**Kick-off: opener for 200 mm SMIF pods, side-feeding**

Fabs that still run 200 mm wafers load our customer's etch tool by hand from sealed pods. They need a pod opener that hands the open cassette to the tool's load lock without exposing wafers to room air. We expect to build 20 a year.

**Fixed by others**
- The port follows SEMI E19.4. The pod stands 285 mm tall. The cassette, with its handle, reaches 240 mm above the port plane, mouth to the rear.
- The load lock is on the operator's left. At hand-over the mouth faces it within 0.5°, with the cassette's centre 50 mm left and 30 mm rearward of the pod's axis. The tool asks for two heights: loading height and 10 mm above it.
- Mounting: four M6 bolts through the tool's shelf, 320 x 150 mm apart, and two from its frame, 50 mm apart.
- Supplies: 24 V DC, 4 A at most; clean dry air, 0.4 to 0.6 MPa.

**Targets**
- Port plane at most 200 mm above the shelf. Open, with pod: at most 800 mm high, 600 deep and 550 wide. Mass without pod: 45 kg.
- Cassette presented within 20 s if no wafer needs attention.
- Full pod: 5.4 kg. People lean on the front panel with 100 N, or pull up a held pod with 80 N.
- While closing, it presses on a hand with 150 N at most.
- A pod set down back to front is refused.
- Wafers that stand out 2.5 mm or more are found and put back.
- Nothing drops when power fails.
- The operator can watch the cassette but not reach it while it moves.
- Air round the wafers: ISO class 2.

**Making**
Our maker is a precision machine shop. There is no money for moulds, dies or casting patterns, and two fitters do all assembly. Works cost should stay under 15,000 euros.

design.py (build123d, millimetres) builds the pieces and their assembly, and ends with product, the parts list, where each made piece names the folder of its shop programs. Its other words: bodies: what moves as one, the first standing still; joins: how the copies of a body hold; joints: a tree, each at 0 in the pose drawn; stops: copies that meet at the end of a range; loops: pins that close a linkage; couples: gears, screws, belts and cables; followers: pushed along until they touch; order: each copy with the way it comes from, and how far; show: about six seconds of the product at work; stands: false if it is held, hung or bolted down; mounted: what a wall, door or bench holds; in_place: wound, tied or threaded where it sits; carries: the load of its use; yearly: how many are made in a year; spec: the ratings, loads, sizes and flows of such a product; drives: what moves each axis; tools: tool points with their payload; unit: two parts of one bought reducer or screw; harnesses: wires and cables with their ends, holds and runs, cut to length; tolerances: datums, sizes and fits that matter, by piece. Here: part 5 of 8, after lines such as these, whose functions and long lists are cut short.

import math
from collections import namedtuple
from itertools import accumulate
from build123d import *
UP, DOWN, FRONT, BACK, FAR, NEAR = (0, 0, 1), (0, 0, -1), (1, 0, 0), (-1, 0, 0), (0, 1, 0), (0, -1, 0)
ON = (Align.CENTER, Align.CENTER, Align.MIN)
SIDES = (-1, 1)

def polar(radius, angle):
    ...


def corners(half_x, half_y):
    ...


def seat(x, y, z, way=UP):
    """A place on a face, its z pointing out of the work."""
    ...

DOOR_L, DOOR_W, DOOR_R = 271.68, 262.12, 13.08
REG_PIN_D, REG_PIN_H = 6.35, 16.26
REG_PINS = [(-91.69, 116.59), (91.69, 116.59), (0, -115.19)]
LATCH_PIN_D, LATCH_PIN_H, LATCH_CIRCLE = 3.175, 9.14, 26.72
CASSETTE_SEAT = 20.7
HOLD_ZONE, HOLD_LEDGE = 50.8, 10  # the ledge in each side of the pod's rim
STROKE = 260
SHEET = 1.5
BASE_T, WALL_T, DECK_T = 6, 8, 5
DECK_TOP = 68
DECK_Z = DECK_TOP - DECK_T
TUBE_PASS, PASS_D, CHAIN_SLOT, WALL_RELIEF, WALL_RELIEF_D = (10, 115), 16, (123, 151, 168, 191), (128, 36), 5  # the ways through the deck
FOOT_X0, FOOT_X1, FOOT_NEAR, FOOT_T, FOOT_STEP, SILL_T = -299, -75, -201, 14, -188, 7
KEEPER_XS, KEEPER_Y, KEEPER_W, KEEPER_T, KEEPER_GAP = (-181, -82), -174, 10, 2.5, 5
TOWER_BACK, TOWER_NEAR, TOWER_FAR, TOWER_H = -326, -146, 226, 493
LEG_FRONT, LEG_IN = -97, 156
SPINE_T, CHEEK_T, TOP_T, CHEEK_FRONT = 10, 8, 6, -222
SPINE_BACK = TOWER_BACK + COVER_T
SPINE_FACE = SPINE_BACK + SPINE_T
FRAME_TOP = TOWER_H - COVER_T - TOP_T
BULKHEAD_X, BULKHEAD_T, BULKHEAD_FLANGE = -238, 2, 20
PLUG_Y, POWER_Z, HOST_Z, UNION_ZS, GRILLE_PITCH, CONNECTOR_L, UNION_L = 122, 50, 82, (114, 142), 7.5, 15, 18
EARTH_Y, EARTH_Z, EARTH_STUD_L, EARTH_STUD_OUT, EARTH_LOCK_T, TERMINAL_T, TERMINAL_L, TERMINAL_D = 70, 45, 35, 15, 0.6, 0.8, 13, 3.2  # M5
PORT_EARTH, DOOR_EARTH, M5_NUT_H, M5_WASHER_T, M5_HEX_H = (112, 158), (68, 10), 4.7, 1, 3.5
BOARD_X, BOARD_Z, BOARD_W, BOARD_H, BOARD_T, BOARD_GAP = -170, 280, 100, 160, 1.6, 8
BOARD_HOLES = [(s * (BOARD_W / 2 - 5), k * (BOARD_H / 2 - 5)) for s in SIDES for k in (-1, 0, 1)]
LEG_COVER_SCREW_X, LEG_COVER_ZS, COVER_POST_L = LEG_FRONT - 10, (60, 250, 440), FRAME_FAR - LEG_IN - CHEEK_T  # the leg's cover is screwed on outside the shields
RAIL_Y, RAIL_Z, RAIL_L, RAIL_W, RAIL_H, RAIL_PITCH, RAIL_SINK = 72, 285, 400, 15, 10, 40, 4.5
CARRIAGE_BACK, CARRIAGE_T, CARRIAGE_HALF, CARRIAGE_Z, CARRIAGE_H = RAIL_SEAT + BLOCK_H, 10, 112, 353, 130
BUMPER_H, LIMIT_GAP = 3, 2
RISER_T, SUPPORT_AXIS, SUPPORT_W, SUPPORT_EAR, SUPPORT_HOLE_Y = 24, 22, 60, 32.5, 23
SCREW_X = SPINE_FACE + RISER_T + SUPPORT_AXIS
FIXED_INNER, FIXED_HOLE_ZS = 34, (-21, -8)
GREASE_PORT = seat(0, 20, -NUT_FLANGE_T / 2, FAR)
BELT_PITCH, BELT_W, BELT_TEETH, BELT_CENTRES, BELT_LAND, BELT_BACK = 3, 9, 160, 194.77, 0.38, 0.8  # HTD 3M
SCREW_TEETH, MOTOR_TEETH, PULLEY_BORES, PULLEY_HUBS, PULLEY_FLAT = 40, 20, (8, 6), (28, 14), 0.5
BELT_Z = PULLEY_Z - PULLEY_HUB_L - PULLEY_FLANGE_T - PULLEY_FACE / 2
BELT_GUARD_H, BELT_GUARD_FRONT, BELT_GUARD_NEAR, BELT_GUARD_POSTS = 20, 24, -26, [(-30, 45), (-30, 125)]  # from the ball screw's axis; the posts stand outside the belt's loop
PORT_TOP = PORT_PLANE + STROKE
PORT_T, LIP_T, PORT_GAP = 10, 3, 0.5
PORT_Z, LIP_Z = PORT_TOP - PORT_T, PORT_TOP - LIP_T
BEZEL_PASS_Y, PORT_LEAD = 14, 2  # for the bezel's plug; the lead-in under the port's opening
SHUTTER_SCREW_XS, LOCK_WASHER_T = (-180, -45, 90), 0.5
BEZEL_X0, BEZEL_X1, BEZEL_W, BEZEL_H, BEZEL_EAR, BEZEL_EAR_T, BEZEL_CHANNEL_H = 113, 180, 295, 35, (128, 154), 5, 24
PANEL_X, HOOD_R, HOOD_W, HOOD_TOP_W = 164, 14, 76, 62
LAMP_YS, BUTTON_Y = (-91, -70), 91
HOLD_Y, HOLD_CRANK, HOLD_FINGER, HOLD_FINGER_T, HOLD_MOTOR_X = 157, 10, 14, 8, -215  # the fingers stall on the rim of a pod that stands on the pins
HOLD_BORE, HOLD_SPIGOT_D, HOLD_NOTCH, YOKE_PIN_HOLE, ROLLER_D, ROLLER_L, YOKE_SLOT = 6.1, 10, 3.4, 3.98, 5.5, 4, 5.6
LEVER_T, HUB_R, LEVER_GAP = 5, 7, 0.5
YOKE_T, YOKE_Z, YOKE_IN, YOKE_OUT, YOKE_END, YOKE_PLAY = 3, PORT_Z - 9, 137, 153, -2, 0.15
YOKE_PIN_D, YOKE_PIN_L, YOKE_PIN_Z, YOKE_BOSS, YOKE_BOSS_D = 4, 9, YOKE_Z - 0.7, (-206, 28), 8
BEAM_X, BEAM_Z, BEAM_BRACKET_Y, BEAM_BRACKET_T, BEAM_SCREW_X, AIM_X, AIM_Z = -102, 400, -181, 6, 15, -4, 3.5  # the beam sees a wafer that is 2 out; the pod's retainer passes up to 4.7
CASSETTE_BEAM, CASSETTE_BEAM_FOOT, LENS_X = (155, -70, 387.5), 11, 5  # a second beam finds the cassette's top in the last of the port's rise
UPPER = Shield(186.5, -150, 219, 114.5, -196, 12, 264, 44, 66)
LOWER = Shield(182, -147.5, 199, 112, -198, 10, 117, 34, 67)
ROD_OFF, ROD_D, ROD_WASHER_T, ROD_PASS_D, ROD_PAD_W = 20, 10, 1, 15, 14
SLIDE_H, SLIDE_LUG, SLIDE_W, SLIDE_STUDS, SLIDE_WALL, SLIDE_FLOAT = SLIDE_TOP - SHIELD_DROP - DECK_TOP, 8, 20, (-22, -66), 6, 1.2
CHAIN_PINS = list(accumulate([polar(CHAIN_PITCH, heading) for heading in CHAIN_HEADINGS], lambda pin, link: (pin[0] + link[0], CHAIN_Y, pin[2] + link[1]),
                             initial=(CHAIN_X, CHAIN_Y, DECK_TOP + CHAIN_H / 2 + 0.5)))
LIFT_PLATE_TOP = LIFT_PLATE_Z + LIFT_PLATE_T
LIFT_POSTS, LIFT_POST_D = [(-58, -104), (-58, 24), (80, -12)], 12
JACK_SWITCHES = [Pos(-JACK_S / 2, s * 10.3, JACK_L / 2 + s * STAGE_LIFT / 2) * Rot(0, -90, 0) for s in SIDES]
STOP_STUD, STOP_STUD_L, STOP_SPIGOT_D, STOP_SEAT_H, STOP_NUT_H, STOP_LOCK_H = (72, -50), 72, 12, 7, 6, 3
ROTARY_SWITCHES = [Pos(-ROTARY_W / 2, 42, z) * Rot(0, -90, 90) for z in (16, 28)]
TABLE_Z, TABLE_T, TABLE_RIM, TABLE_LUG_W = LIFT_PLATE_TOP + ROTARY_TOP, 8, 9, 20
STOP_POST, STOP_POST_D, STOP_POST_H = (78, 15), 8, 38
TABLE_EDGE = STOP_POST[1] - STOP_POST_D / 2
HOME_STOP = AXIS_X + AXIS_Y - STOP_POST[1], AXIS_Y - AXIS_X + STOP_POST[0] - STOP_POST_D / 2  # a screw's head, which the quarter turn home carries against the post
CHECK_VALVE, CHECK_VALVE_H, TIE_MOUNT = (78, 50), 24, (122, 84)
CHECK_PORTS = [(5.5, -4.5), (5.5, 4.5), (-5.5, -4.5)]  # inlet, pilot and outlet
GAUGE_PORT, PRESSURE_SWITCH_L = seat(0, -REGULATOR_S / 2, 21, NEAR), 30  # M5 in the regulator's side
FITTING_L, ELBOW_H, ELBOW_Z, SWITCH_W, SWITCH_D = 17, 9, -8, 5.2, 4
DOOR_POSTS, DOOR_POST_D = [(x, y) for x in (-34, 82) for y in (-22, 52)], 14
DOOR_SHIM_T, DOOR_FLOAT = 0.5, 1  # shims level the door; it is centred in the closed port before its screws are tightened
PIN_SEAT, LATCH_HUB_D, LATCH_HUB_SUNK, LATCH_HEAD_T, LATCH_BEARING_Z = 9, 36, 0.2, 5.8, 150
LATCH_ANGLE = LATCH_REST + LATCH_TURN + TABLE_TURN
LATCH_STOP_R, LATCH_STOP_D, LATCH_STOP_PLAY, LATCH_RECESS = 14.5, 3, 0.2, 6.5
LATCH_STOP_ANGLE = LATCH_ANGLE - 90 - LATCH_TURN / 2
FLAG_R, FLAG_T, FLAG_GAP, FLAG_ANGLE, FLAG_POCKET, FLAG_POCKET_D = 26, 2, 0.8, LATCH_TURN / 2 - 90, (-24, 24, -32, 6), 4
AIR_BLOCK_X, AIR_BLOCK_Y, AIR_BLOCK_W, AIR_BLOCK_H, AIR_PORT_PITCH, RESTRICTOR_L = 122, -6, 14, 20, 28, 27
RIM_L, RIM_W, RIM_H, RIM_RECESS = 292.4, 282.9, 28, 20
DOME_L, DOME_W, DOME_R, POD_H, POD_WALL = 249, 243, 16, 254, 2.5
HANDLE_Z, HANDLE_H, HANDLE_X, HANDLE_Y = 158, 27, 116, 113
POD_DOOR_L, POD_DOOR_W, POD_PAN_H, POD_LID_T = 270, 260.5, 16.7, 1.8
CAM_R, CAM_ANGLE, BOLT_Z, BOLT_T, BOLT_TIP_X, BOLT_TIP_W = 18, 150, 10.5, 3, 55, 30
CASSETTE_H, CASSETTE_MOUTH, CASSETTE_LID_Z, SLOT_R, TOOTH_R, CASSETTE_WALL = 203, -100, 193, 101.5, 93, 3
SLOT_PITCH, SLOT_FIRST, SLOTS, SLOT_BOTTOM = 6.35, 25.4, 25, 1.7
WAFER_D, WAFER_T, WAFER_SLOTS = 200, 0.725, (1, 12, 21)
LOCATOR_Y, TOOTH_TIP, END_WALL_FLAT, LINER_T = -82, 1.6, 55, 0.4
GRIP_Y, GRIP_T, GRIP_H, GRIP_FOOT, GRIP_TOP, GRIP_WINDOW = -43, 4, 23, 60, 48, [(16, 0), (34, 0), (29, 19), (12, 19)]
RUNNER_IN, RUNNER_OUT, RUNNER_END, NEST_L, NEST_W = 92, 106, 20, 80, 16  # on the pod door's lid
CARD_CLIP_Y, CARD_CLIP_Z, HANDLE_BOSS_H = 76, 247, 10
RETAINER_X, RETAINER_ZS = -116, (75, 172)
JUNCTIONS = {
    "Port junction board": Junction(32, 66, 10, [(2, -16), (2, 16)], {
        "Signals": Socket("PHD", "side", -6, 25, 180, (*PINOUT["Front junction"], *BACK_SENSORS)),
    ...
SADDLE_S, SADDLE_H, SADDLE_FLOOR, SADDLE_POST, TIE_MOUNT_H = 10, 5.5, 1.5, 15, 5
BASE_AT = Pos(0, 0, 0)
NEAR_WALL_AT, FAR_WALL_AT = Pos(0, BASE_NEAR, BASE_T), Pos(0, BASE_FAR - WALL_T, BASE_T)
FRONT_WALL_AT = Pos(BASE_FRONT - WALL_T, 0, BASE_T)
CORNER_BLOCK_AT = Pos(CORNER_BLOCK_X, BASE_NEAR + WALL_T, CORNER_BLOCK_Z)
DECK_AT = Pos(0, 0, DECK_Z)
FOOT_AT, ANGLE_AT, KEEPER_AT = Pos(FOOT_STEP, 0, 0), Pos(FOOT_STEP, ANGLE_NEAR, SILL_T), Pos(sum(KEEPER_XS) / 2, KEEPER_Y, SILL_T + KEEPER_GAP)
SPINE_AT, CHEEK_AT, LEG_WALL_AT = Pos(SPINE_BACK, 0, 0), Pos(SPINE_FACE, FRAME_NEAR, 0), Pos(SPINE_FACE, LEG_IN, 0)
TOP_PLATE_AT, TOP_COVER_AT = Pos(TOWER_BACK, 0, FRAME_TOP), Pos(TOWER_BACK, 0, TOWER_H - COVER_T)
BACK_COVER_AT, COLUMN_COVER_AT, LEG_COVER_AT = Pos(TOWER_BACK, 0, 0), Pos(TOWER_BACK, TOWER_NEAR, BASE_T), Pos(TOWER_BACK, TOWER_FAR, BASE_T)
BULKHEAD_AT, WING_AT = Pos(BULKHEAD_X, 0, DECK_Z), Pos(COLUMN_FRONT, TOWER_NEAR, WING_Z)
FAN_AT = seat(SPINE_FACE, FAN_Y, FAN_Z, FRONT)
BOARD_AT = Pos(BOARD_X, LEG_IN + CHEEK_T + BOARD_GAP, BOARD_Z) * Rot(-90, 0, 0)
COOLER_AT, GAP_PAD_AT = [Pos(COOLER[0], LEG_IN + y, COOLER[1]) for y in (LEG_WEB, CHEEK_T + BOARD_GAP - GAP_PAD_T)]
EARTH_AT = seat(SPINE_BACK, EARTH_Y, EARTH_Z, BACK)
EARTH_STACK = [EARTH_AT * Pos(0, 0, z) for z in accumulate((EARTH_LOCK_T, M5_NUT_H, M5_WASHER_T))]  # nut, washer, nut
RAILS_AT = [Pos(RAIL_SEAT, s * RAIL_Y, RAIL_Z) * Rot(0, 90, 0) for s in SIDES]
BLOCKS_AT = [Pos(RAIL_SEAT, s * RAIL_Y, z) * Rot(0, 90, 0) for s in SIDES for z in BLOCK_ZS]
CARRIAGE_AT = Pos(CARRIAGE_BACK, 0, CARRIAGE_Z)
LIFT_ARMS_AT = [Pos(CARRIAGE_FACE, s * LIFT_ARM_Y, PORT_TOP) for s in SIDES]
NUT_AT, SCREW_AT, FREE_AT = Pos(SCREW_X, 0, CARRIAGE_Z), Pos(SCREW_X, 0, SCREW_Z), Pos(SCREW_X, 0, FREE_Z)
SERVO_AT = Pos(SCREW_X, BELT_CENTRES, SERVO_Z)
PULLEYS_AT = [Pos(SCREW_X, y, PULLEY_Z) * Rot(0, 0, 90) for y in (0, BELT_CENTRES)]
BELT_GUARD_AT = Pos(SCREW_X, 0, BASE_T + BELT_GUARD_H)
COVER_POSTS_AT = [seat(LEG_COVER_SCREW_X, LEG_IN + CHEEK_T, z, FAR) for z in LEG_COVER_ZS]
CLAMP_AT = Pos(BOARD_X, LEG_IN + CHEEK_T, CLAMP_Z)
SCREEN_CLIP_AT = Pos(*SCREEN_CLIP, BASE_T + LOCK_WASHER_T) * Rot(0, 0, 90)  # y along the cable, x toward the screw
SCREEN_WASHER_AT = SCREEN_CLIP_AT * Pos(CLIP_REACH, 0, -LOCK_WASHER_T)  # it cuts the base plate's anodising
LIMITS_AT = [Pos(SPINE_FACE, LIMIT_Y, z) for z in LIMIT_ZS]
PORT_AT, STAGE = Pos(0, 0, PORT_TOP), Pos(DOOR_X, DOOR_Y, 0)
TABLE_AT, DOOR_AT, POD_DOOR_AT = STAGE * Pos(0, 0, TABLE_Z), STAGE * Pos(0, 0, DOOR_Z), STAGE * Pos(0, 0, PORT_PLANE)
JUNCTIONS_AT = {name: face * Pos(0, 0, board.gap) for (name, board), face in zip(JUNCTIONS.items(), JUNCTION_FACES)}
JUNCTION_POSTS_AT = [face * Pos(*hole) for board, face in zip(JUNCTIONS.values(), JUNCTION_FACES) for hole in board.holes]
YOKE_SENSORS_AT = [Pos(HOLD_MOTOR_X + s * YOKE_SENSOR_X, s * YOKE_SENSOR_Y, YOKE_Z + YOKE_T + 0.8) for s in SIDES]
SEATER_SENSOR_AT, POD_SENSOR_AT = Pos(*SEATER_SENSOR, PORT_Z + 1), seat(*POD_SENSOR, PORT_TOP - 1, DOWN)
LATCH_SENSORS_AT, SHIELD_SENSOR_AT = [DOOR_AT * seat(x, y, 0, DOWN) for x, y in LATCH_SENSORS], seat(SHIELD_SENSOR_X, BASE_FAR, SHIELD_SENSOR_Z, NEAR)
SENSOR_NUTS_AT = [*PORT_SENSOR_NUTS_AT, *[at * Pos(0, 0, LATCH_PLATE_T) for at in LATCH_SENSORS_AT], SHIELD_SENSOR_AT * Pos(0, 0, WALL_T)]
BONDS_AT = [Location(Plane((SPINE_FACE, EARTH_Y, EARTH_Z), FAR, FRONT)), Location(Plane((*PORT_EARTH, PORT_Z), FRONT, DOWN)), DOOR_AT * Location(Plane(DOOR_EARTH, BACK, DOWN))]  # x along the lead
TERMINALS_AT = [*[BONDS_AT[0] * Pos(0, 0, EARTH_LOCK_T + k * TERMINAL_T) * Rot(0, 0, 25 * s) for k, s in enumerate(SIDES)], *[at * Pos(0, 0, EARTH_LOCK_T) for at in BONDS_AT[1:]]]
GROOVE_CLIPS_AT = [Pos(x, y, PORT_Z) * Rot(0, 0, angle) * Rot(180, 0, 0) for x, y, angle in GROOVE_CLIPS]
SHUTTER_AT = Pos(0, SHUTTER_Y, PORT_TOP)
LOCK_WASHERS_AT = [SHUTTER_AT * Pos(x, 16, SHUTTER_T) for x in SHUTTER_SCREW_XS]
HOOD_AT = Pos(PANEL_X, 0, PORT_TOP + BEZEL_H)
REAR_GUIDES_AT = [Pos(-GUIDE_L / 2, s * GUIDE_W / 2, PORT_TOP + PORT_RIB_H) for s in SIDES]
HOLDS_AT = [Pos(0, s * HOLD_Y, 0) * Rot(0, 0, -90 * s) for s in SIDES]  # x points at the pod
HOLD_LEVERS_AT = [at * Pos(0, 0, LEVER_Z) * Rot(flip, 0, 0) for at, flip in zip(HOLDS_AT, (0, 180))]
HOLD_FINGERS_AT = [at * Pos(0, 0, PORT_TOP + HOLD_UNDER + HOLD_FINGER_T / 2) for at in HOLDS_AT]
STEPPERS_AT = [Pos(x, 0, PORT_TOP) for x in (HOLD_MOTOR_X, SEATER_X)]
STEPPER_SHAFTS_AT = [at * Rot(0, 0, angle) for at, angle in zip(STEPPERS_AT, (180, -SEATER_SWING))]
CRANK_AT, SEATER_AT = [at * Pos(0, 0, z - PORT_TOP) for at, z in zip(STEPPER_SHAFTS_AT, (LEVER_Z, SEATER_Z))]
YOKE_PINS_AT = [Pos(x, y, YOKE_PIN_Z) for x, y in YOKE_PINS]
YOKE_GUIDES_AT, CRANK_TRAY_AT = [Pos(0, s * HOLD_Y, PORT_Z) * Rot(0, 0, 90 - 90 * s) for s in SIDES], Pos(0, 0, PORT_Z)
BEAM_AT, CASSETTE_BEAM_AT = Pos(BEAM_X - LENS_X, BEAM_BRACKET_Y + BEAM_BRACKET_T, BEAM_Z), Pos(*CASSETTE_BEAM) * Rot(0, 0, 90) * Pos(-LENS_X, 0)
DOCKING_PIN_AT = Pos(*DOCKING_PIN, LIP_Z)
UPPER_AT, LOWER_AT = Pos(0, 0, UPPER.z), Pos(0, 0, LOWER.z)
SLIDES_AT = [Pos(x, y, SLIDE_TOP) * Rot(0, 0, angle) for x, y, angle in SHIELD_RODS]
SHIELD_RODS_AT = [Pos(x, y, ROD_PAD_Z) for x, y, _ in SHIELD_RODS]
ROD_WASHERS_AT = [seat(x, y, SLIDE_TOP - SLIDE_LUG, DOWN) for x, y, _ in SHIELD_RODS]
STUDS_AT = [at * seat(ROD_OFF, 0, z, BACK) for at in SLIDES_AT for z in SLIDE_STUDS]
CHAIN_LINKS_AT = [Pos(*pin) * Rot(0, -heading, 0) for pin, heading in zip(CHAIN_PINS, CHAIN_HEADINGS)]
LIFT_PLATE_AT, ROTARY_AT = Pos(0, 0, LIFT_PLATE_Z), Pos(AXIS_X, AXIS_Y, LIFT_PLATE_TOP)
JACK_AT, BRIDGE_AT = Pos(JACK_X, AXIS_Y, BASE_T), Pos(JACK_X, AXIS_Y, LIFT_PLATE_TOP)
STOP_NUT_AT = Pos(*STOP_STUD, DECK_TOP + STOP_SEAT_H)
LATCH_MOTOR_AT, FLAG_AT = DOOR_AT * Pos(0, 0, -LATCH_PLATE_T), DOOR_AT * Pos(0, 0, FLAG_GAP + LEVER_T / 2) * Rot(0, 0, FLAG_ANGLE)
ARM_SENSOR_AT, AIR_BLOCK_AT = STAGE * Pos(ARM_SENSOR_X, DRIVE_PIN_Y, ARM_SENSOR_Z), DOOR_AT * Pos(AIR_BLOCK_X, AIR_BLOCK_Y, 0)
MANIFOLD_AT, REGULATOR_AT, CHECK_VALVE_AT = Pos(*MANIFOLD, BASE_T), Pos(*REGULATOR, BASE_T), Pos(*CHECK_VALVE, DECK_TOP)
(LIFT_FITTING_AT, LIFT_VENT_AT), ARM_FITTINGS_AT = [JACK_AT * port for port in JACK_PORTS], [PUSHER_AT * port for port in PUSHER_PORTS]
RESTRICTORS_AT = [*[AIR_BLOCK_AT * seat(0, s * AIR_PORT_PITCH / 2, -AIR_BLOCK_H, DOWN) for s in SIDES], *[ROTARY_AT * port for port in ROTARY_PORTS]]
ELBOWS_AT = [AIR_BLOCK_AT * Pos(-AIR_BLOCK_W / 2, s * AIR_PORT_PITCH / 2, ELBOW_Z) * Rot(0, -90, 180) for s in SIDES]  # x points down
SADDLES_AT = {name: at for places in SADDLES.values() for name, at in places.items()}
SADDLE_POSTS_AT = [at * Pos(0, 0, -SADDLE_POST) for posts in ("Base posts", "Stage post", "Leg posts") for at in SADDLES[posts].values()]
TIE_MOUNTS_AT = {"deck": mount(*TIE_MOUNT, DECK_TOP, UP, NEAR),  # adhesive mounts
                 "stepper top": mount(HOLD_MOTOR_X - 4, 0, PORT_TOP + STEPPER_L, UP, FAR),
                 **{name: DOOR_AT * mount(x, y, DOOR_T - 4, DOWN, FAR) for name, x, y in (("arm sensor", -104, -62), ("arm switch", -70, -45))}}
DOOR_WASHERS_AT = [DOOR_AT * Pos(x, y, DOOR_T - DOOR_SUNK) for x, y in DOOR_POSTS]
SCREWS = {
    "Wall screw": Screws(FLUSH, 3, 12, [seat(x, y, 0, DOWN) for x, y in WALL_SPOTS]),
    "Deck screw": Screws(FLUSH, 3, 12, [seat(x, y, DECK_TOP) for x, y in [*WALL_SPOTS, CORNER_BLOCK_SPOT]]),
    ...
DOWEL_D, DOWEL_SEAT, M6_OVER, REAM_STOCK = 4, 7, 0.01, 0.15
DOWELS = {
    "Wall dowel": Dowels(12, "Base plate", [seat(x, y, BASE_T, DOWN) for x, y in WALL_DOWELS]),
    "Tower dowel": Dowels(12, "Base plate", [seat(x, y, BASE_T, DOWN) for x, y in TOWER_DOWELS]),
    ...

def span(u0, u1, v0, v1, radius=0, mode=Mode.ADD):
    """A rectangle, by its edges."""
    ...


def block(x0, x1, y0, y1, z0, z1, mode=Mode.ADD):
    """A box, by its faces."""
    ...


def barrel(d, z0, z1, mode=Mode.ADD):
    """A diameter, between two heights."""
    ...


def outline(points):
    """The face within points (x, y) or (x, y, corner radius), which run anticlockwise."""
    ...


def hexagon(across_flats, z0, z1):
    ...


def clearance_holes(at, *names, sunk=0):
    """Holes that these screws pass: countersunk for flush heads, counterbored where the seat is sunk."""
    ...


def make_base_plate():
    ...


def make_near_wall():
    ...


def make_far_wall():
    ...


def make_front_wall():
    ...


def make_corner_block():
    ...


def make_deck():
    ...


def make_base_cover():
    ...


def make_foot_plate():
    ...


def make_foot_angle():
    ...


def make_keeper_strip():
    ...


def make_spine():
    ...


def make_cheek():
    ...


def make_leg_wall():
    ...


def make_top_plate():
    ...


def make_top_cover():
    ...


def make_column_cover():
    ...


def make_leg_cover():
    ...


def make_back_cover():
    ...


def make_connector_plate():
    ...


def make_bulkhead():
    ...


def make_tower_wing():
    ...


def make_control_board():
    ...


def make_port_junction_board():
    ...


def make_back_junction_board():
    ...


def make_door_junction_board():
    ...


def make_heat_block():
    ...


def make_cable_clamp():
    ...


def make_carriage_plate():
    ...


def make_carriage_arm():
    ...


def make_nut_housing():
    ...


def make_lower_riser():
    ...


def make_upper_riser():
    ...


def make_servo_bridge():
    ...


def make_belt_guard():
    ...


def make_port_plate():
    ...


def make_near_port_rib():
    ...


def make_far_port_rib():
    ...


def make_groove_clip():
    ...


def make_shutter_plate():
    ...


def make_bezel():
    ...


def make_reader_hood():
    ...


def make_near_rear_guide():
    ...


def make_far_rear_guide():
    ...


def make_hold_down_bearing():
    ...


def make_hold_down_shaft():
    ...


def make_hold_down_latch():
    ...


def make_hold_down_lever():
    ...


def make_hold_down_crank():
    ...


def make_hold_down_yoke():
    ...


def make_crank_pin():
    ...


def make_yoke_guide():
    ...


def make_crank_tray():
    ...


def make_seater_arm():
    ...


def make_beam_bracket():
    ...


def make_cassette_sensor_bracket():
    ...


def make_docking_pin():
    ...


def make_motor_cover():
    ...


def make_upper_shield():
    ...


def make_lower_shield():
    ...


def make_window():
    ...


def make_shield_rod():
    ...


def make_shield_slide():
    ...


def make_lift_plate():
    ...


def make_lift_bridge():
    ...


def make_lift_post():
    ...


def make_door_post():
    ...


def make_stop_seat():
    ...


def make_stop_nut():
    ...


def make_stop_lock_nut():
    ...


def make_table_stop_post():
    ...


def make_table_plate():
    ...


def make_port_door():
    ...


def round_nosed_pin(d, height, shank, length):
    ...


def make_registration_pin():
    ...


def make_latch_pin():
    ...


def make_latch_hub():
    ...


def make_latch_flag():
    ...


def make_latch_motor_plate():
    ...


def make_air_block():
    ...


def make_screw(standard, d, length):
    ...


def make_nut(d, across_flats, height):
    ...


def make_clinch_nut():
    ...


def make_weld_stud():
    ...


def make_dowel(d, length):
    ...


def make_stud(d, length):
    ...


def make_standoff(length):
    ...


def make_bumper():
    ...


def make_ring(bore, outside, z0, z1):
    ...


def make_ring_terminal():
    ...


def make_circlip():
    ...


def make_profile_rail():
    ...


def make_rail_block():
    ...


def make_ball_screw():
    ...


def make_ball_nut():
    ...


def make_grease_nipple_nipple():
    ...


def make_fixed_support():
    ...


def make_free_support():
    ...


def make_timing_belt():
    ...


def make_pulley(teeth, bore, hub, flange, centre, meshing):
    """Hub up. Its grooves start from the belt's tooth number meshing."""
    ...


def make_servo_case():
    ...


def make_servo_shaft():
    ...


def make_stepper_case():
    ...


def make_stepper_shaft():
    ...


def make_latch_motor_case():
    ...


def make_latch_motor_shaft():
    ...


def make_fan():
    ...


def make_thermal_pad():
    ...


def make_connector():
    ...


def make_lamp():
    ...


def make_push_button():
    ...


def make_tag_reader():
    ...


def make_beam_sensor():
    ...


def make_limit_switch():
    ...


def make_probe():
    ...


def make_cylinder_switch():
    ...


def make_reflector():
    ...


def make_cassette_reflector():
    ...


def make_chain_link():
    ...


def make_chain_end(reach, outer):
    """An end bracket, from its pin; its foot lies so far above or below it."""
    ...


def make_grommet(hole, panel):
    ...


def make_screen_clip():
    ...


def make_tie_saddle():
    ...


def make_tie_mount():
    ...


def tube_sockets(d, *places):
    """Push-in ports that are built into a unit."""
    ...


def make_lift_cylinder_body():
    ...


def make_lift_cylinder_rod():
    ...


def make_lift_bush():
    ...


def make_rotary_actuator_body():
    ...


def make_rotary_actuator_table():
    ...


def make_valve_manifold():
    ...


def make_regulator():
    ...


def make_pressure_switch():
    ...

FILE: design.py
def make_check_valve():
    with BuildPart() as valve:
        Box(24, 36, CHECK_VALVE_H, align=ON)
        fillet(valve.edges().filter_by(Axis.Z), 3)
        tube_sockets(4, *[seat(x, y, 0, DOWN) for x, y in CHECK_PORTS])
        clearance_holes(CHECK_VALVE_AT, "Check valve screw")
    return valve.part


def make_fitting(d, length, across_flats):
    with BuildPart() as fitting:
        barrel(d, -length, 0)
        add(hexagon(across_flats, 0, 5))
        barrel(7.8, 0, FITTING_L)
        tube_sockets(4, Pos(0, 0, FITTING_L))
        Hole(1.25)
    return fitting.part


def make_lift_vent():
    with BuildPart() as vent:
        barrel(9.73, -6, 0)
        add(hexagon(13, 0, 4))
        barrel(10, 4, 6)  # sintered disc
        barrel(5, -6, 4, Mode.SUBTRACT)
    return vent.part


def make_elbow_fitting():
    with BuildPart() as fitting:
        barrel(5, -3.5, 0)
        add(hexagon(8, 0, 4))
        barrel(7.8, 0, ELBOW_H)
        block(-4.5, FITTING_L, -4.5, 4.5, ELBOW_H - 4.5, ELBOW_H + 4.5)
        barrel(2.5, -3.5, ELBOW_H + 2, Mode.SUBTRACT)
        with Locations(seat(0, 0, ELBOW_H, FRONT)):
            barrel(2, 0, FITTING_L, Mode.SUBTRACT)
        tube_sockets(4, seat(FITTING_L, 0, ELBOW_H, FRONT))
    return fitting.part


def make_restrictor():
    with BuildPart() as fitting:
        barrel(5, -4, 0)
        add(hexagon(10, 0, 5))
        barrel(9.5, 0, RESTRICTOR_L - 3)
        barrel(7, 0, RESTRICTOR_L)
        barrel(10, RESTRICTOR_L - 1.5, RESTRICTOR_L)
        barrel(4, RESTRICTOR_L - 12, RESTRICTOR_L, Mode.SUBTRACT)
        Hole(1)
    return fitting.part


def make_bulkhead_union():
    with BuildPart() as union:
        barrel(14, -UNION_L, 0)
        add(hexagon(17, 0, 4))
        barrel(12, 0, 9)
        Hole(3)
    return union.part


# ---- The work
def pod_dome(inset):
    with BuildPart() as dome:
        with BuildSketch():
            RectangleRounded(DOME_L - 2 * inset, DOME_W - 2 * inset, DOME_R - inset)
        extrude(amount=POD_H - inset, taper=0.4)
        fillet(dome.edges().group_by(Axis.Z)[-1], 9 - inset)
        with Locations(*corners(HANDLE_X, HANDLE_Y)):  # flutes in the corners, for the handles
            barrel(20 + 2 * inset, HANDLE_Z - 4 * inset, POD_H + 1, Mode.SUBTRACT)
    return dome.part


def make_pod_shell():
    with BuildPart() as shell:
        with BuildSketch():
            RectangleRounded(RIM_L, RIM_W, 20)
        extrude(amount=RIM_H)
        add(pod_dome(0))
        add(pod_dome(POD_WALL), mode=Mode.SUBTRACT)
        with BuildSketch():
            RectangleRounded(POD_DOOR_L + 1.5, POD_DOOR_W + 1.5, DOOR_R)
        extrude(amount=RIM_RECESS, mode=Mode.SUBTRACT)
        with Locations(*[(0, s * BOLT_TIP_X, BOLT_Z + BOLT_T / 2) for s in SIDES]):
            Box(RIM_L - 3.4, BOLT_TIP_W + 2, BOLT_T + 0.6, mode=Mode.SUBTRACT)  # ledges for the latch plates
        with Locations(*[(0, s * HOLD_Y, HOLD_LEDGE) for s in SIDES]):
            Box(HOLD_ZONE, 2 * (HOLD_FINGER + HUB_R + 1), RIM_H, align=ON, mode=Mode.SUBTRACT)  # SEMI E19.4
        with Locations(*corners(HANDLE_X - 2, HANDLE_Y - 2)):
            barrel(9, HANDLE_Z - 4 * POD_WALL - HANDLE_BOSS_H, HANDLE_Z - 1)
            barrel(3, HANDLE_Z - HANDLE_BOSS_H, HANDLE_Z, Mode.SUBTRACT)
        with Locations(*[(DOME_L / 2 - 3.5, s * CARD_CLIP_Y + dy, CARD_CLIP_Z + 3) for s in SIDES for dy in (-8, 8)]):
            Box(6, 5, 8)  # clips for the lot's card
        with Locations(*[(RETAINER_X - 3, s * 70, z) for s in SIDES for z in RETAINER_ZS]):
            Box(6, 8, 10)  # the retainer's lugs
    return shell.part


def make_pod_handle():
    with BuildPart() as handle:
        with BuildSketch():
            span(-HANDLE_X - 2, HANDLE_X + 2, 7.6, 13, radius=2)
            with Locations((-HANDLE_X, 0), (HANDLE_X, 0)):
                Circle(9)
        extrude(amount=HANDLE_H)
        with Locations((-HANDLE_X, 0), (HANDLE_X, 0)):
            barrel(10, 6, HANDLE_H, Mode.SUBTRACT)
    return handle.part


def make_pod_flange():
    with BuildPart() as flange:
        with BuildSketch():
            with Locations((0, -58), (0, 58)):
                RectangleRounded(28, 24, 6)
        extrude(amount=26)
        for depth, width, z, thick in ((78, 146, 6.5, 3), (110, 160, 26, 5)):
            with BuildSketch(Plane.XY.offset(z)):
                RectangleRounded(depth, width, 8)
                with Locations((-depth / 2, 0), (depth / 2, 0), (0, -width / 2), (0, width / 2)):
                    Rectangle(thick, thick, rotation=45, mode=Mode.SUBTRACT)  # centring notches
            extrude(amount=thick)
    return flange.part


def make_pod_retainer():
    with BuildPart() as retainer:
        with BuildSketch(*[Plane.XY.offset(z - 5) for z in RETAINER_ZS]):
            Polygon((0, -80), (4, -80), (11, -20), (11, 20), (4, 80), (0, 80), align=None)
        extrude(amount=10)
        for s in SIDES:
            block(7, 12, s * 12, s * 20, 40, 205)
    return retainer.part


def make_pod_door():
    with BuildPart() as pan:
        with BuildSketch():
            RectangleRounded(POD_DOOR_W, POD_DOOR_L, DOOR_R)
        extrude(amount=POD_PAN_H)
        with BuildSketch(Plane.XY.offset(2)):
            RectangleRounded(POD_DOOR_W - 6, POD_DOOR_L - 6, DOOR_R - 3)
            with Locations(*REG_PINS):
                Circle(6, mode=Mode.SUBTRACT)
            with Locations((0, -32), (0, 32)):
                Rectangle(60, 4, mode=Mode.SUBTRACT)  # guides of the latch plates
        extrude(amount=POD_PAN_H, mode=Mode.SUBTRACT)
        with Locations(*[(s * BOLT_TIP_X, 0, BOLT_Z) for s in SIDES]):
            Box(BOLT_TIP_W + 0.4, POD_DOOR_L, BOLT_T + 0.2, align=ON, mode=Mode.SUBTRACT)
        block(-24.2, 24.2, -40, 40, BOLT_Z, BOLT_Z + BOLT_T + 0.2, Mode.SUBTRACT)
        Hole(LATCH_HUB_D / 2 + 0.15)
        with Locations(*REG_PINS):
            Hole(REG_PIN_D / 2 + 0.1)
    return pan.part


def make_pod_door_lid():
    with BuildPart() as lid:
        with BuildSketch():
            RectangleRounded(POD_DOOR_W, POD_DOOR_L, DOOR_R)
        extrude(amount=POD_LID_T)
        for s in SIDES:
            block(s * RUNNER_IN, s * RUNNER_OUT, CASSETTE_MOUTH, RUNNER_END, 0, CASSETTE_SEAT - POD_PAN_H)  # the cassette stands on these
            block(-NEST_L / 2, NEST_L / 2, s * 3.2, s * NEST_W / 2, 0, CASSETTE_SEAT - POD_PAN_H + 3)  # and its crossbar lies between these
        with Locations((0, LOCATOR_Y)):
            Hole(2)
    return lid.part


def make_pod_door_liner():
    with BuildPart() as liner:
        with BuildSketch():
            RectangleRounded(POD_DOOR_W - 15, POD_DOOR_L - 15, DOOR_R - 5)
            for s in SIDES:
                span(s * RUNNER_IN, s * RUNNER_OUT, CASSETTE_MOUTH, RUNNER_END, mode=Mode.SUBTRACT)
            Rectangle(NEST_L, NEST_W, mode=Mode.SUBTRACT)
            with Locations((0, LOCATOR_Y)):
                Circle(3.2, mode=Mode.SUBTRACT)
        extrude(amount=LINER_T)
    return liner.part


def make_pod_locating_pin():
    return round_nosed_pin(6, 16, 4, POD_LID_T)


def make_pod_gasket():
    with BuildPart() as gasket:
        with BuildSketch():
            RectangleRounded(POD_DOOR_W - 4, POD_DOOR_L - 4, DOOR_R)
            RectangleRounded(POD_DOOR_W - 14, POD_DOOR_L - 14, DOOR_R - 5, mode=Mode.SUBTRACT)
        extrude(amount=RIM_RECESS - POD_PAN_H - POD_LID_T)
    return gasket.part


def make_pod_cam():
    with BuildPart() as cam:
        barrel(LATCH_HUB_D, 0.2, 2)
        barrel(48, 2, 10)
        with PolarLocations(CAM_R, 2, CAM_ANGLE):
            barrel(6, 10, 14)
        barrel(4, 10, POD_PAN_H - 0.2)
        with PolarLocations(LATCH_CIRCLE / 2, 2, LATCH_ANGLE):
            barrel(3.4, 0, 10, Mode.SUBTRACT)  # SEMI E19.4
    return cam.part


def make_pod_latch_plate():
    inner, outer, tip = BOLT_TIP_X - BOLT_TIP_W / 2, BOLT_TIP_X + BOLT_TIP_W / 2, POD_DOOR_L / 2 - 0.5
    half = [(24, 3), (24, 45), (outer, 85), (outer, tip), (inner, tip), (inner, 95)]
    with BuildPart() as plate:
        with BuildSketch():
            add(outline(half + [(-x, y) for x, y in half[::-1]]))
            with Locations((-4, polar(CAM_R, CAM_ANGLE)[1])):
                SlotCenterToCenter(25, 6.2, mode=Mode.SUBTRACT)
        extrude(amount=BOLT_T)
    return plate.part


def over_end_wall(lift):
    """The room above half of the cassette's dished end wall, from so far over its underside."""
    under = [(0, CASSETTE_LID_Z), (END_WALL_FLAT, CASSETTE_LID_Z), (SLOT_R + CASSETTE_WALL, CASSETTE_H - CASSETTE_WALL), (WAFER_D, CASSETTE_H - CASSETTE_WALL)]
    with BuildPart() as room:
        extrude(Plane.XZ * outline([*[(x, z + lift) for x, z in under], (WAFER_D, POD_H), (0, POD_H)]), WAFER_D, both=True)
    return room.part


def cassette_end_wall(plan):
    with BuildPart() as wall:
        extrude(outline(plan), CASSETTE_H)
        add(over_end_wall(0), mode=Mode.INTERSECT)
    return wall.part


def make_cassette():
    outer, wrap, back = SLOT_R + CASSETTE_WALL, 52, 105
    comb = [(SLOT_R, 0), (outer, 0), (outer, CASSETTE_H), (SLOT_R, CASSETTE_H)]
    for k in range(SLOTS, -1, -1):
        z, root = SLOT_FIRST + (k - 0.5) * SLOT_PITCH, (SLOT_PITCH - SLOT_BOTTOM) / 2
        comb += [(SLOT_R, z + root), (TOOTH_R, z + TOOTH_TIP / 2), (TOOTH_R, z - TOOTH_TIP / 2), (SLOT_R, z - root)]
    section, (leg_x, leg_y) = Plane.XZ * outline(comb), polar(SLOT_R + 1, wrap - 1)
    with BuildPart() as cassette:
        extrude(section, -CASSETTE_MOUTH, dir=NEAR)
        revolve(section, Axis.Z, wrap)
        block(leg_x, leg_x + CASSETTE_WALL, leg_y, back, 0, CASSETTE_LID_Z + CASSETTE_WALL)
        with BuildSketch(Plane.XZ.offset(-CASSETTE_MOUTH)):  # the flange beside the mouth
            Polygon((outer, 8), (114, 18), (114, 180), (outer, CASSETTE_H), align=None)
        extrude(amount=-4)
        add(cassette_end_wall([(0, CASSETTE_MOUTH - 3), (40, CASSETTE_MOUTH - 3), (outer, CASSETTE_MOUTH), (outer, 40), (leg_x + CASSETTE_WALL, back), (0, back)]))
        add(over_end_wall(CASSETTE_WALL), mode=Mode.SUBTRACT)
        with BuildSketch(Plane.XZ.offset(-GRIP_Y)):  # handle
            with Locations((0, CASSETTE_LID_Z + CASSETTE_WALL)):
                Polygon((0, 0), (GRIP_FOOT, 0), (GRIP_TOP, GRIP_H), (0, GRIP_H), align=None)
                Polygon(*GRIP_WINDOW, align=None, mode=Mode.SUBTRACT)
        extrude(amount=-GRIP_T)
        mirror(about=Plane.YZ)
        block(-SLOT_R - 1, SLOT_R + 1, -3, 3, 0, 8)  # crossbar
        block(-SLOT_R - 1, SLOT_R + 1, -60, 10, 4, 7)
    return cassette.part


def make_wafer():
    with BuildPart() as wafer:
        with BuildSketch():
            Circle(WAFER_D / 2)
            Polygon((0, WAFER_D / 2 - 1), (2, WAFER_D / 2 + 1), (-2, WAFER_D / 2 + 1), align=None, mode=Mode.SUBTRACT)
        extrude(amount=WAFER_T)
    return wafer.part


def wafer_z(slot):
    """The underside of a wafer whose edge lies on that slot's lower flank."""
    flank = (SLOT_PITCH - SLOT_BOTTOM - TOOTH_TIP) / 2 / (SLOT_R - TOOTH_R)
    return SLOT_FIRST + (slot - 1) * SLOT_PITCH - SLOT_BOTTOM / 2 - flank * (SLOT_R - WAFER_D / 2)


def copies(piece, places):
    return [place * piece for place in places]


def screws(name):
    standard, d, length, places = SCREWS[name]
    return copies(make_screw(standard, d, length), places)


def dowels(name):
    return copies(make_dowel(DOWEL_D, DOWELS[name].length), [place * Pos(0, 0, -DOWEL_SEAT) for place in DOWELS[name].seats])


def clinch_nuts(name, grip):
    return copies(make_clinch_nut(), [place * seat(0, 0, -grip, DOWN) for place in SCREWS[name].seats])


def pane_at(shield):
    return Pos(shield.front - SHEET, shield.window_y, shield.z + shield.window_z) * Rot(0, -90, 0)


if __name__ == "__main__":
    assembly = Compound(children=[
        BASE_AT * make_base_plate(),  # Base plate-1
        NEAR_WALL_AT * make_near_wall(),  # Near wall-1
        FAR_WALL_AT * make_far_wall(),  # Far wall-1
        FRONT_WALL_AT * make_front_wall(),  # Front wall-1
        CORNER_BLOCK_AT * make_corner_block(),  # Corner block-1
        DECK_AT * make_deck(),  # Deck-1
        BASE_AT * make_base_cover(),  # Base cover-1
        FOOT_AT * make_foot_plate(),  # Foot plate-1
        ANGLE_AT * make_foot_angle(),  # Foot angle-1
        KEEPER_AT * make_keeper_strip(),  # Keeper strip-1
        *copies(make_ring(4.3, 6, 0, KEEPER_GAP), [Pos(x, KEEPER_Y, SILL_T) for x in KEEPER_XS]),  # Keeper spacer
        SPINE_AT * make_spine(),  # Spine-1
        CHEEK_AT * make_cheek(),  # Cheek-1
        LEG_WALL_AT * make_leg_wall(),  # Leg wall-1
        TOP_PLATE_AT * make_top_plate(),  # Top plate-1
        TOP_COVER_AT * make_top_cover(),  # Top cover-1
        COLUMN_COVER_AT * make_column_cover(),  # Column cover-1
        LEG_COVER_AT * make_leg_cover(),  # Leg cover-1
        *copies(make_standoff(COVER_POST_L), COVER_POSTS_AT),  # Cover standoff
        BACK_COVER_AT * make_back_cover(),  # Back cover-1
        BULKHEAD_AT * make_bulkhead(),  # Bulkhead-1
        *clinch_nuts("Bulkhead screw", CHEEK_T + BULKHEAD_T),  # Bulkhead nut
        WING_AT * make_tower_wing(),  # Tower wing-1
        BOARD_AT * make_control_board(),  # Control board-1
        *copies(make_standoff(BOARD_GAP), [BOARD_AT * Pos(x, y, -BOARD_GAP) for x, y in BOARD_HOLES]),  # Standoff
        COOLER_AT * make_heat_block(),  # Heat block-1
        GAP_PAD_AT * make_thermal_pad(),  # Thermal pad-1
        CLAMP_AT * make_cable_clamp(),  # Cable clamp-1
        *copies(make_tie_saddle(), SADDLES_AT.values()),  # Tie saddle
        *copies(make_standoff(SADDLE_POST), SADDLE_POSTS_AT),  # Saddle standoff
        SCREEN_CLIP_AT * make_screen_clip(),  # Screen clip-1
        SCREEN_WASHER_AT * make_ring(4.3, 8, 0, LOCK_WASHER_T),  # Screen lock washer-1
        BACK_COVER_AT * make_connector_plate(),  # Connector plate-1
        FAN_AT * make_fan(),  # Fan-1
        seat(TOWER_BACK, PLUG_Y, POWER_Z, BACK) * make_connector(),  # Power connector-1
        seat(TOWER_BACK, PLUG_Y, HOST_Z, BACK) * make_connector(),  # Host connector-1
        *copies(make_nut(16, 19, 3), [seat(SPINE_BACK, PLUG_Y, z, FRONT) for z in (POWER_Z, HOST_Z)]),  # Connector nut
        *copies(make_bulkhead_union(), [seat(TOWER_BACK, PLUG_Y, z, BACK) for z in UNION_ZS]),  # Air union
        *copies(make_nut(14, 17, 4), [seat(SPINE_BACK, PLUG_Y, z, FRONT) for z in UNION_ZS]),  # Union nut
        EARTH_AT * Pos(0, 0, EARTH_STUD_OUT) * make_stud(5, EARTH_STUD_L),  # Earth stud-1
        *copies(make_ring(5.3, 10, 0, EARTH_LOCK_T), [EARTH_AT, *BONDS_AT]),  # Earth lock washer
        EARTH_STACK[1] * make_ring(5.3, 10, 0, M5_WASHER_T),  # Earth washer-1
        *copies(make_nut(5, 8, M5_NUT_H), [*EARTH_STACK[::2], TERMINALS_AT[1] * Pos(0, 0, TERMINAL_T)]),  # Earth nut
        *copies(make_ring_terminal(), TERMINALS_AT),  # Ring terminal
        *copies(make_profile_rail(), RAILS_AT),  # Profile rail
        *copies(make_rail_block(), BLOCKS_AT),  # Rail block
        CARRIAGE_AT * make_carriage_plate(),  # Carriage plate-1
        *copies(make_carriage_arm(), LIFT_ARMS_AT),  # Carriage arm
        NUT_AT * make_nut_housing(),  # Nut housing-1
        NUT_AT * make_ball_nut(),  # Ball nut-1
        NUT_AT * GREASE_PORT * make_grease_nipple_nipple(),  # Grease nipple-1
        SCREW_AT * make_ball_screw(),  # Ball screw-1
        SCREW_AT * make_lower_riser(),  # Lower riser-1
        FREE_AT * make_upper_riser(),  # Upper riser-1
        SCREW_AT * make_fixed_support(),  # Fixed support-1
        SCREW_AT * make_ring(10, 17, -FIXED_INNER, 0),  # Fixed support bearing-1
        SCREW_AT * Pos(0, 0, -FIXED_INNER - 8) * make_nut(10, 16, 8),  # Bearing lock nut-1
        FREE_AT * make_free_support(),  # Free support-1
        FREE_AT * make_ring(8, 22, -3.5, 3.5),  # Free support bearing-1
        FREE_AT * Pos(0, 0, 3.5) * make_circlip(),  # Circlip-1
        PULLEYS_AT[0] * make_pulley(SCREW_TEETH, PULLEY_BORES[0], PULLEY_HUBS[0], 42, 0, 149),  # Screw pulley-1
        PULLEYS_AT[1] * make_pulley(MOTOR_TEETH, PULLEY_BORES[1], PULLEY_HUBS[1], 23, BELT_CENTRES, 69),  # Motor pulley-1
        Pos(SCREW_X, 0, BELT_Z - BELT_W / 2) * Rot(0, 0, 90) * make_timing_belt(),  # Timing belt-1
        SERVO_AT * make_servo_bridge(),  # Servo bridge-1
        SERVO_AT * make_servo_case(),  # Servo motor case-1
        SERVO_AT * make_servo_shaft(),  # Servo motor shaft-1
        BELT_GUARD_AT * make_belt_guard(),  # Belt guard-1
        *copies(make_standoff(BELT_GUARD_H), [Pos(SCREW_X + x, y, BASE_T) for x, y in BELT_GUARD_POSTS]),  # Guard standoff
        *copies(make_bumper(), [Pos(CARRIAGE_BACK + CARRIAGE_T / 2, s * RAIL_Y, FRAME_TOP) for s in SIDES]),  # Upper bumper
        *copies(make_bumper(), [seat(SPINE_FACE + RISER_T - 5, s * 20, CARRIAGE_Z - STROKE - BUMPER_H, DOWN) for s in SIDES]),  # Lower bumper
        *copies(make_limit_switch(), LIMITS_AT),  # Limit switch
        PORT_AT * make_port_plate(),  # Port plate-1
        PORT_AT * make_near_port_rib(),  # Near port rib-1
        PORT_AT * make_far_port_rib(),  # Far port rib-1
        *copies(make_groove_clip(), GROOVE_CLIPS_AT),  # Groove clip
        Pos(PANEL_X, BEZEL_PASS_Y, LIP_Z) * make_grommet(PASS_D, LIP_T),  # Port grommet-1
        SHUTTER_AT * make_shutter_plate(),  # Shutter plate-1
        PORT_AT * make_bezel(),  # Bezel-1
        HOOD_AT * make_reader_hood(),  # Reader hood-1
        HOOD_AT * make_tag_reader(),  # Tag reader-1
        HOOD_AT * Pos(0, LAMP_YS[0], 0) * make_lamp(),  # Ready lamp-1
        HOOD_AT * Pos(0, LAMP_YS[1], 0) * make_lamp(),  # Fault lamp-1
        HOOD_AT * Pos(0, BUTTON_Y, 0) * make_push_button(),  # Push button-1
        *copies(make_nut(8, 13, 4), [seat(PANEL_X, y, PORT_TOP + BEZEL_CHANNEL_H, DOWN) for y in LAMP_YS]),  # Small panel nut
        seat(PANEL_X, BUTTON_Y, PORT_TOP + BEZEL_CHANNEL_H, DOWN) * make_nut(12, 14, 2),  # Large panel nut-1
        JUNCTIONS_AT["Port junction board"] * make_port_junction_board(),  # Port junction board-1
        JUNCTIONS_AT["Back junction board"] * make_back_junction_board(),  # Back junction board-1
        JUNCTIONS_AT["Door junction board"] * make_door_junction_board(),  # Door junction board-1
        *copies(make_standoff(JUNCTIONS["Port junction board"].gap), JUNCTION_POSTS_AT[:2]),  # Port junction standoff
        *copies(make_standoff(JUNCTIONS["Back junction board"].gap), JUNCTION_POSTS_AT[2:]),  # Junction standoff
        *copies(make_probe(), YOKE_SENSORS_AT),  # Yoke sensor
        SEATER_SENSOR_AT * make_probe(),  # Seater sensor-1
        POD_SENSOR_AT * make_probe(),  # Pod sensor-1

        *copies(make_probe(), LATCH_SENSORS_AT),  # Latch sensor
        SHIELD_SENSOR_AT * make_probe(),  # Shield sensor-1
        *copies(make_nut(5, 8, 2.5), SENSOR_NUTS_AT),  # Sensor nut
        REAR_GUIDES_AT[0] * make_near_rear_guide(),  # Near rear guide-1
        REAR_GUIDES_AT[1] * make_far_rear_guide(),  # Far rear guide-1
        *copies(make_hold_down_bearing(), [PORT_AT * at for at in HOLDS_AT]),  # Hold-down bearing
        *copies(make_hold_down_shaft(), [PORT_AT * at for at in HOLDS_AT]),  # Hold-down shaft
        *copies(make_hold_down_latch(), HOLD_FINGERS_AT),  # Hold-down latch
        *copies(make_hold_down_lever(), HOLD_LEVERS_AT),  # Hold-down lever
        CRANK_AT * make_hold_down_crank(),  # Hold-down crank-1
        Pos(0, 0, YOKE_Z) * make_hold_down_yoke(),  # Hold-down yoke-1
        *copies(make_crank_pin(), YOKE_PINS_AT),  # Crank pin
        *copies(make_ring(YOKE_PIN_D + 0.05, ROLLER_D, 0, ROLLER_L), YOKE_PINS_AT),  # Yoke roller
        *copies(make_yoke_guide(), YOKE_GUIDES_AT),  # Yoke guide
        CRANK_TRAY_AT * make_crank_tray(),  # Crank tray-1
        *copies(make_stepper_case(), STEPPERS_AT),  # Stepper motor case
        *copies(make_stepper_shaft(), STEPPER_SHAFTS_AT),  # Stepper motor shaft
        SEATER_AT * make_seater_arm(),  # Seater arm-1
        BEAM_AT * make_beam_bracket(),  # Beam bracket-1
        BEAM_AT * make_beam_sensor(),  # Beam sensor-1
        CASSETTE_BEAM_AT * make_cassette_sensor_bracket(),  # Cassette sensor bracket-1
        CASSETTE_BEAM_AT * make_beam_sensor(),  # Cassette sensor-1
        Pos(BULKHEAD_X, *CASSETTE_BEAM[1:]) * make_cassette_reflector(),  # Cassette reflector-1
        DOCKING_PIN_AT * make_docking_pin(),  # Docking pin-1
        PORT_AT * make_motor_cover(),  # Motor cover-1
        Pos(BEAM_X, LEG_IN, BEAM_Z) * make_reflector(),  # Reflector-1
        UPPER_AT * make_upper_shield(),  # Upper shield-1
        *clinch_nuts("Shield screw", LIP_T + SHEET),  # Shield nut
        LOWER_AT * make_lower_shield(),  # Lower shield-1
        *copies(make_window(), [pane_at(UPPER), pane_at(LOWER)]),  # Window
        *copies(make_shield_rod(), SHIELD_RODS_AT),  # Shield rod
        *copies(make_ring(4.3, 12, 0, ROD_WASHER_T), ROD_WASHERS_AT),  # Rod washer
        *copies(make_ring(4.3, 8, 0, LOCK_WASHER_T), LOCK_WASHERS_AT),  # Shutter lock washer
        *copies(make_shield_slide(), SLIDES_AT),  # Shield slide
        *copies(make_weld_stud(), STUDS_AT),  # Weld stud
        *copies(make_nut(3, 5.5, 2.4), [at * Pos(0, 0, SLIDE_WALL) for at in STUDS_AT]),  # Slide nut
        Pos(*CHAIN_PINS[0]) * make_chain_end(DECK_TOP - CHAIN_PINS[0][2], False),  # Drag chain foot-1
        *copies(make_chain_link(), CHAIN_LINKS_AT),  # Drag chain link
        Pos(*CHAIN_PINS[-1]) * make_chain_end(LIP_Z - CHAIN_PINS[-1][2], True),  # Drag chain head-1
        LIFT_PLATE_AT * make_lift_plate(),  # Lift plate-1
        BRIDGE_AT * make_lift_bridge(),  # Lift bridge-1
        *copies(make_lift_post(), [Pos(x, y, BASE_T) for x, y in LIFT_POSTS]),  # Lift post
        *copies(make_lift_bush(), [Pos(x, y, LIFT_PLATE_TOP) for x, y in LIFT_POSTS]),  # Lift bush
        JACK_AT * make_lift_cylinder_body(),  # Lift cylinder body-1
        JACK_AT * make_lift_cylinder_rod(),  # Lift cylinder rod-1
        *copies(make_cylinder_switch(), [JACK_AT * at for at in JACK_SWITCHES]),  # Lift switch
        LIFT_FITTING_AT * make_fitting(9.73, 6, 13),  # Lift fitting-1
        LIFT_VENT_AT * make_lift_vent(),  # Lift vent-1
        Pos(*STOP_STUD, DECK_TOP) * make_stop_seat(),  # Stop seat-1
        STOP_NUT_AT * make_stop_nut(),  # Stop nut-1
        STOP_NUT_AT * Pos(0, 0, STOP_NUT_H) * make_stop_lock_nut(),  # Stop lock nut-1
        STOP_NUT_AT * Pos(0, 0, STOP_NUT_H + STOP_LOCK_H) * make_stud(8, STOP_STUD_L),  # Stop stud-1
        ROTARY_AT * make_rotary_actuator_body(),  # Rotary actuator body-1
        ROTARY_AT * make_rotary_actuator_table(),  # Rotary actuator table-1
        *copies(make_cylinder_switch(), [ROTARY_AT * at for at in ROTARY_SWITCHES]),  # Table switch
        Pos(*STOP_POST, DECK_TOP) * make_table_stop_post(),  # Table stop post-1
        MANIFOLD_AT * make_valve_manifold(),  # Valve manifold-1
        REGULATOR_AT * make_regulator(),  # Regulator-1
        REGULATOR_AT * GAUGE_PORT * make_pressure_switch(),  # Pressure switch-1
        CHECK_VALVE_AT * make_check_valve(),  # Check valve-1
        *copies(make_tie_mount(), TIE_MOUNTS_AT.values()),  # Tie mount
        Pos(*TUBE_PASS, DECK_Z) * make_grommet(PASS_D, DECK_T),  # Grommet-1
        TABLE_AT * make_table_plate(),  # Table plate-1
        *copies(make_door_post(), [TABLE_AT * Pos(x, y, TABLE_T) for x, y in DOOR_POSTS]),  # Door post
        *copies(make_ring(6, 12, -DOOR_SHIM_T, 0), [DOOR_AT * Pos(x, y) for x, y in DOOR_POSTS]),  # Door shim
        *copies(make_ring(5.3, 10, 0, M5_WASHER_T), DOOR_WASHERS_AT),  # Door washer
        seat(HOME_STOP[0], TABLE_EDGE, TABLE_Z + TABLE_T / 2, FAR) * make_nut(5, 8, M5_NUT_H),  # Home stop nut-1
        DOOR_AT * make_port_door(),  # Port door-1
        *copies(make_registration_pin(), [POD_DOOR_AT * Pos(x, y, 0) for x, y in REG_PINS]),  # Registration pin
        POD_DOOR_AT * make_latch_hub(),  # Latch hub-1
        *copies(make_latch_pin(), [POD_DOOR_AT * Pos(*polar(s * LATCH_CIRCLE / 2, LATCH_ANGLE), -LATCH_HUB_SUNK) for s in SIDES]),  # Latch pin
        POD_DOOR_AT * Pos(*polar(LATCH_STOP_R, LATCH_STOP_ANGLE), -LATCH_RECESS - DOWEL_SEAT) * make_dowel(LATCH_STOP_D, 10),  # Latch stop pin-1
        STAGE * Pos(0, 0, LATCH_BEARING_Z) * make_ring(12, 14.9, 0, 5),  # Latch bearing inner ring-1
        STAGE * Pos(0, 0, LATCH_BEARING_Z) * make_ring(15, 21, 0, 5),  # Latch bearing outer ring-1
        LATCH_MOTOR_AT * make_latch_motor_plate(),  # Latch motor plate-1
        LATCH_MOTOR_AT * make_latch_motor_case(),  # Latch motor case-1
        LATCH_MOTOR_AT * Rot(0, 0, FLAG_ANGLE) * make_latch_motor_shaft(),  # Latch motor shaft-1
        FLAG_AT * make_latch_flag(),  # Latch flag-1
        AIR_BLOCK_AT * make_air_block(),  # Air block-1
        *copies(make_restrictor(), RESTRICTORS_AT),  # Restrictor
        *copies(make_elbow_fitting(), ELBOWS_AT),  # Elbow fitting
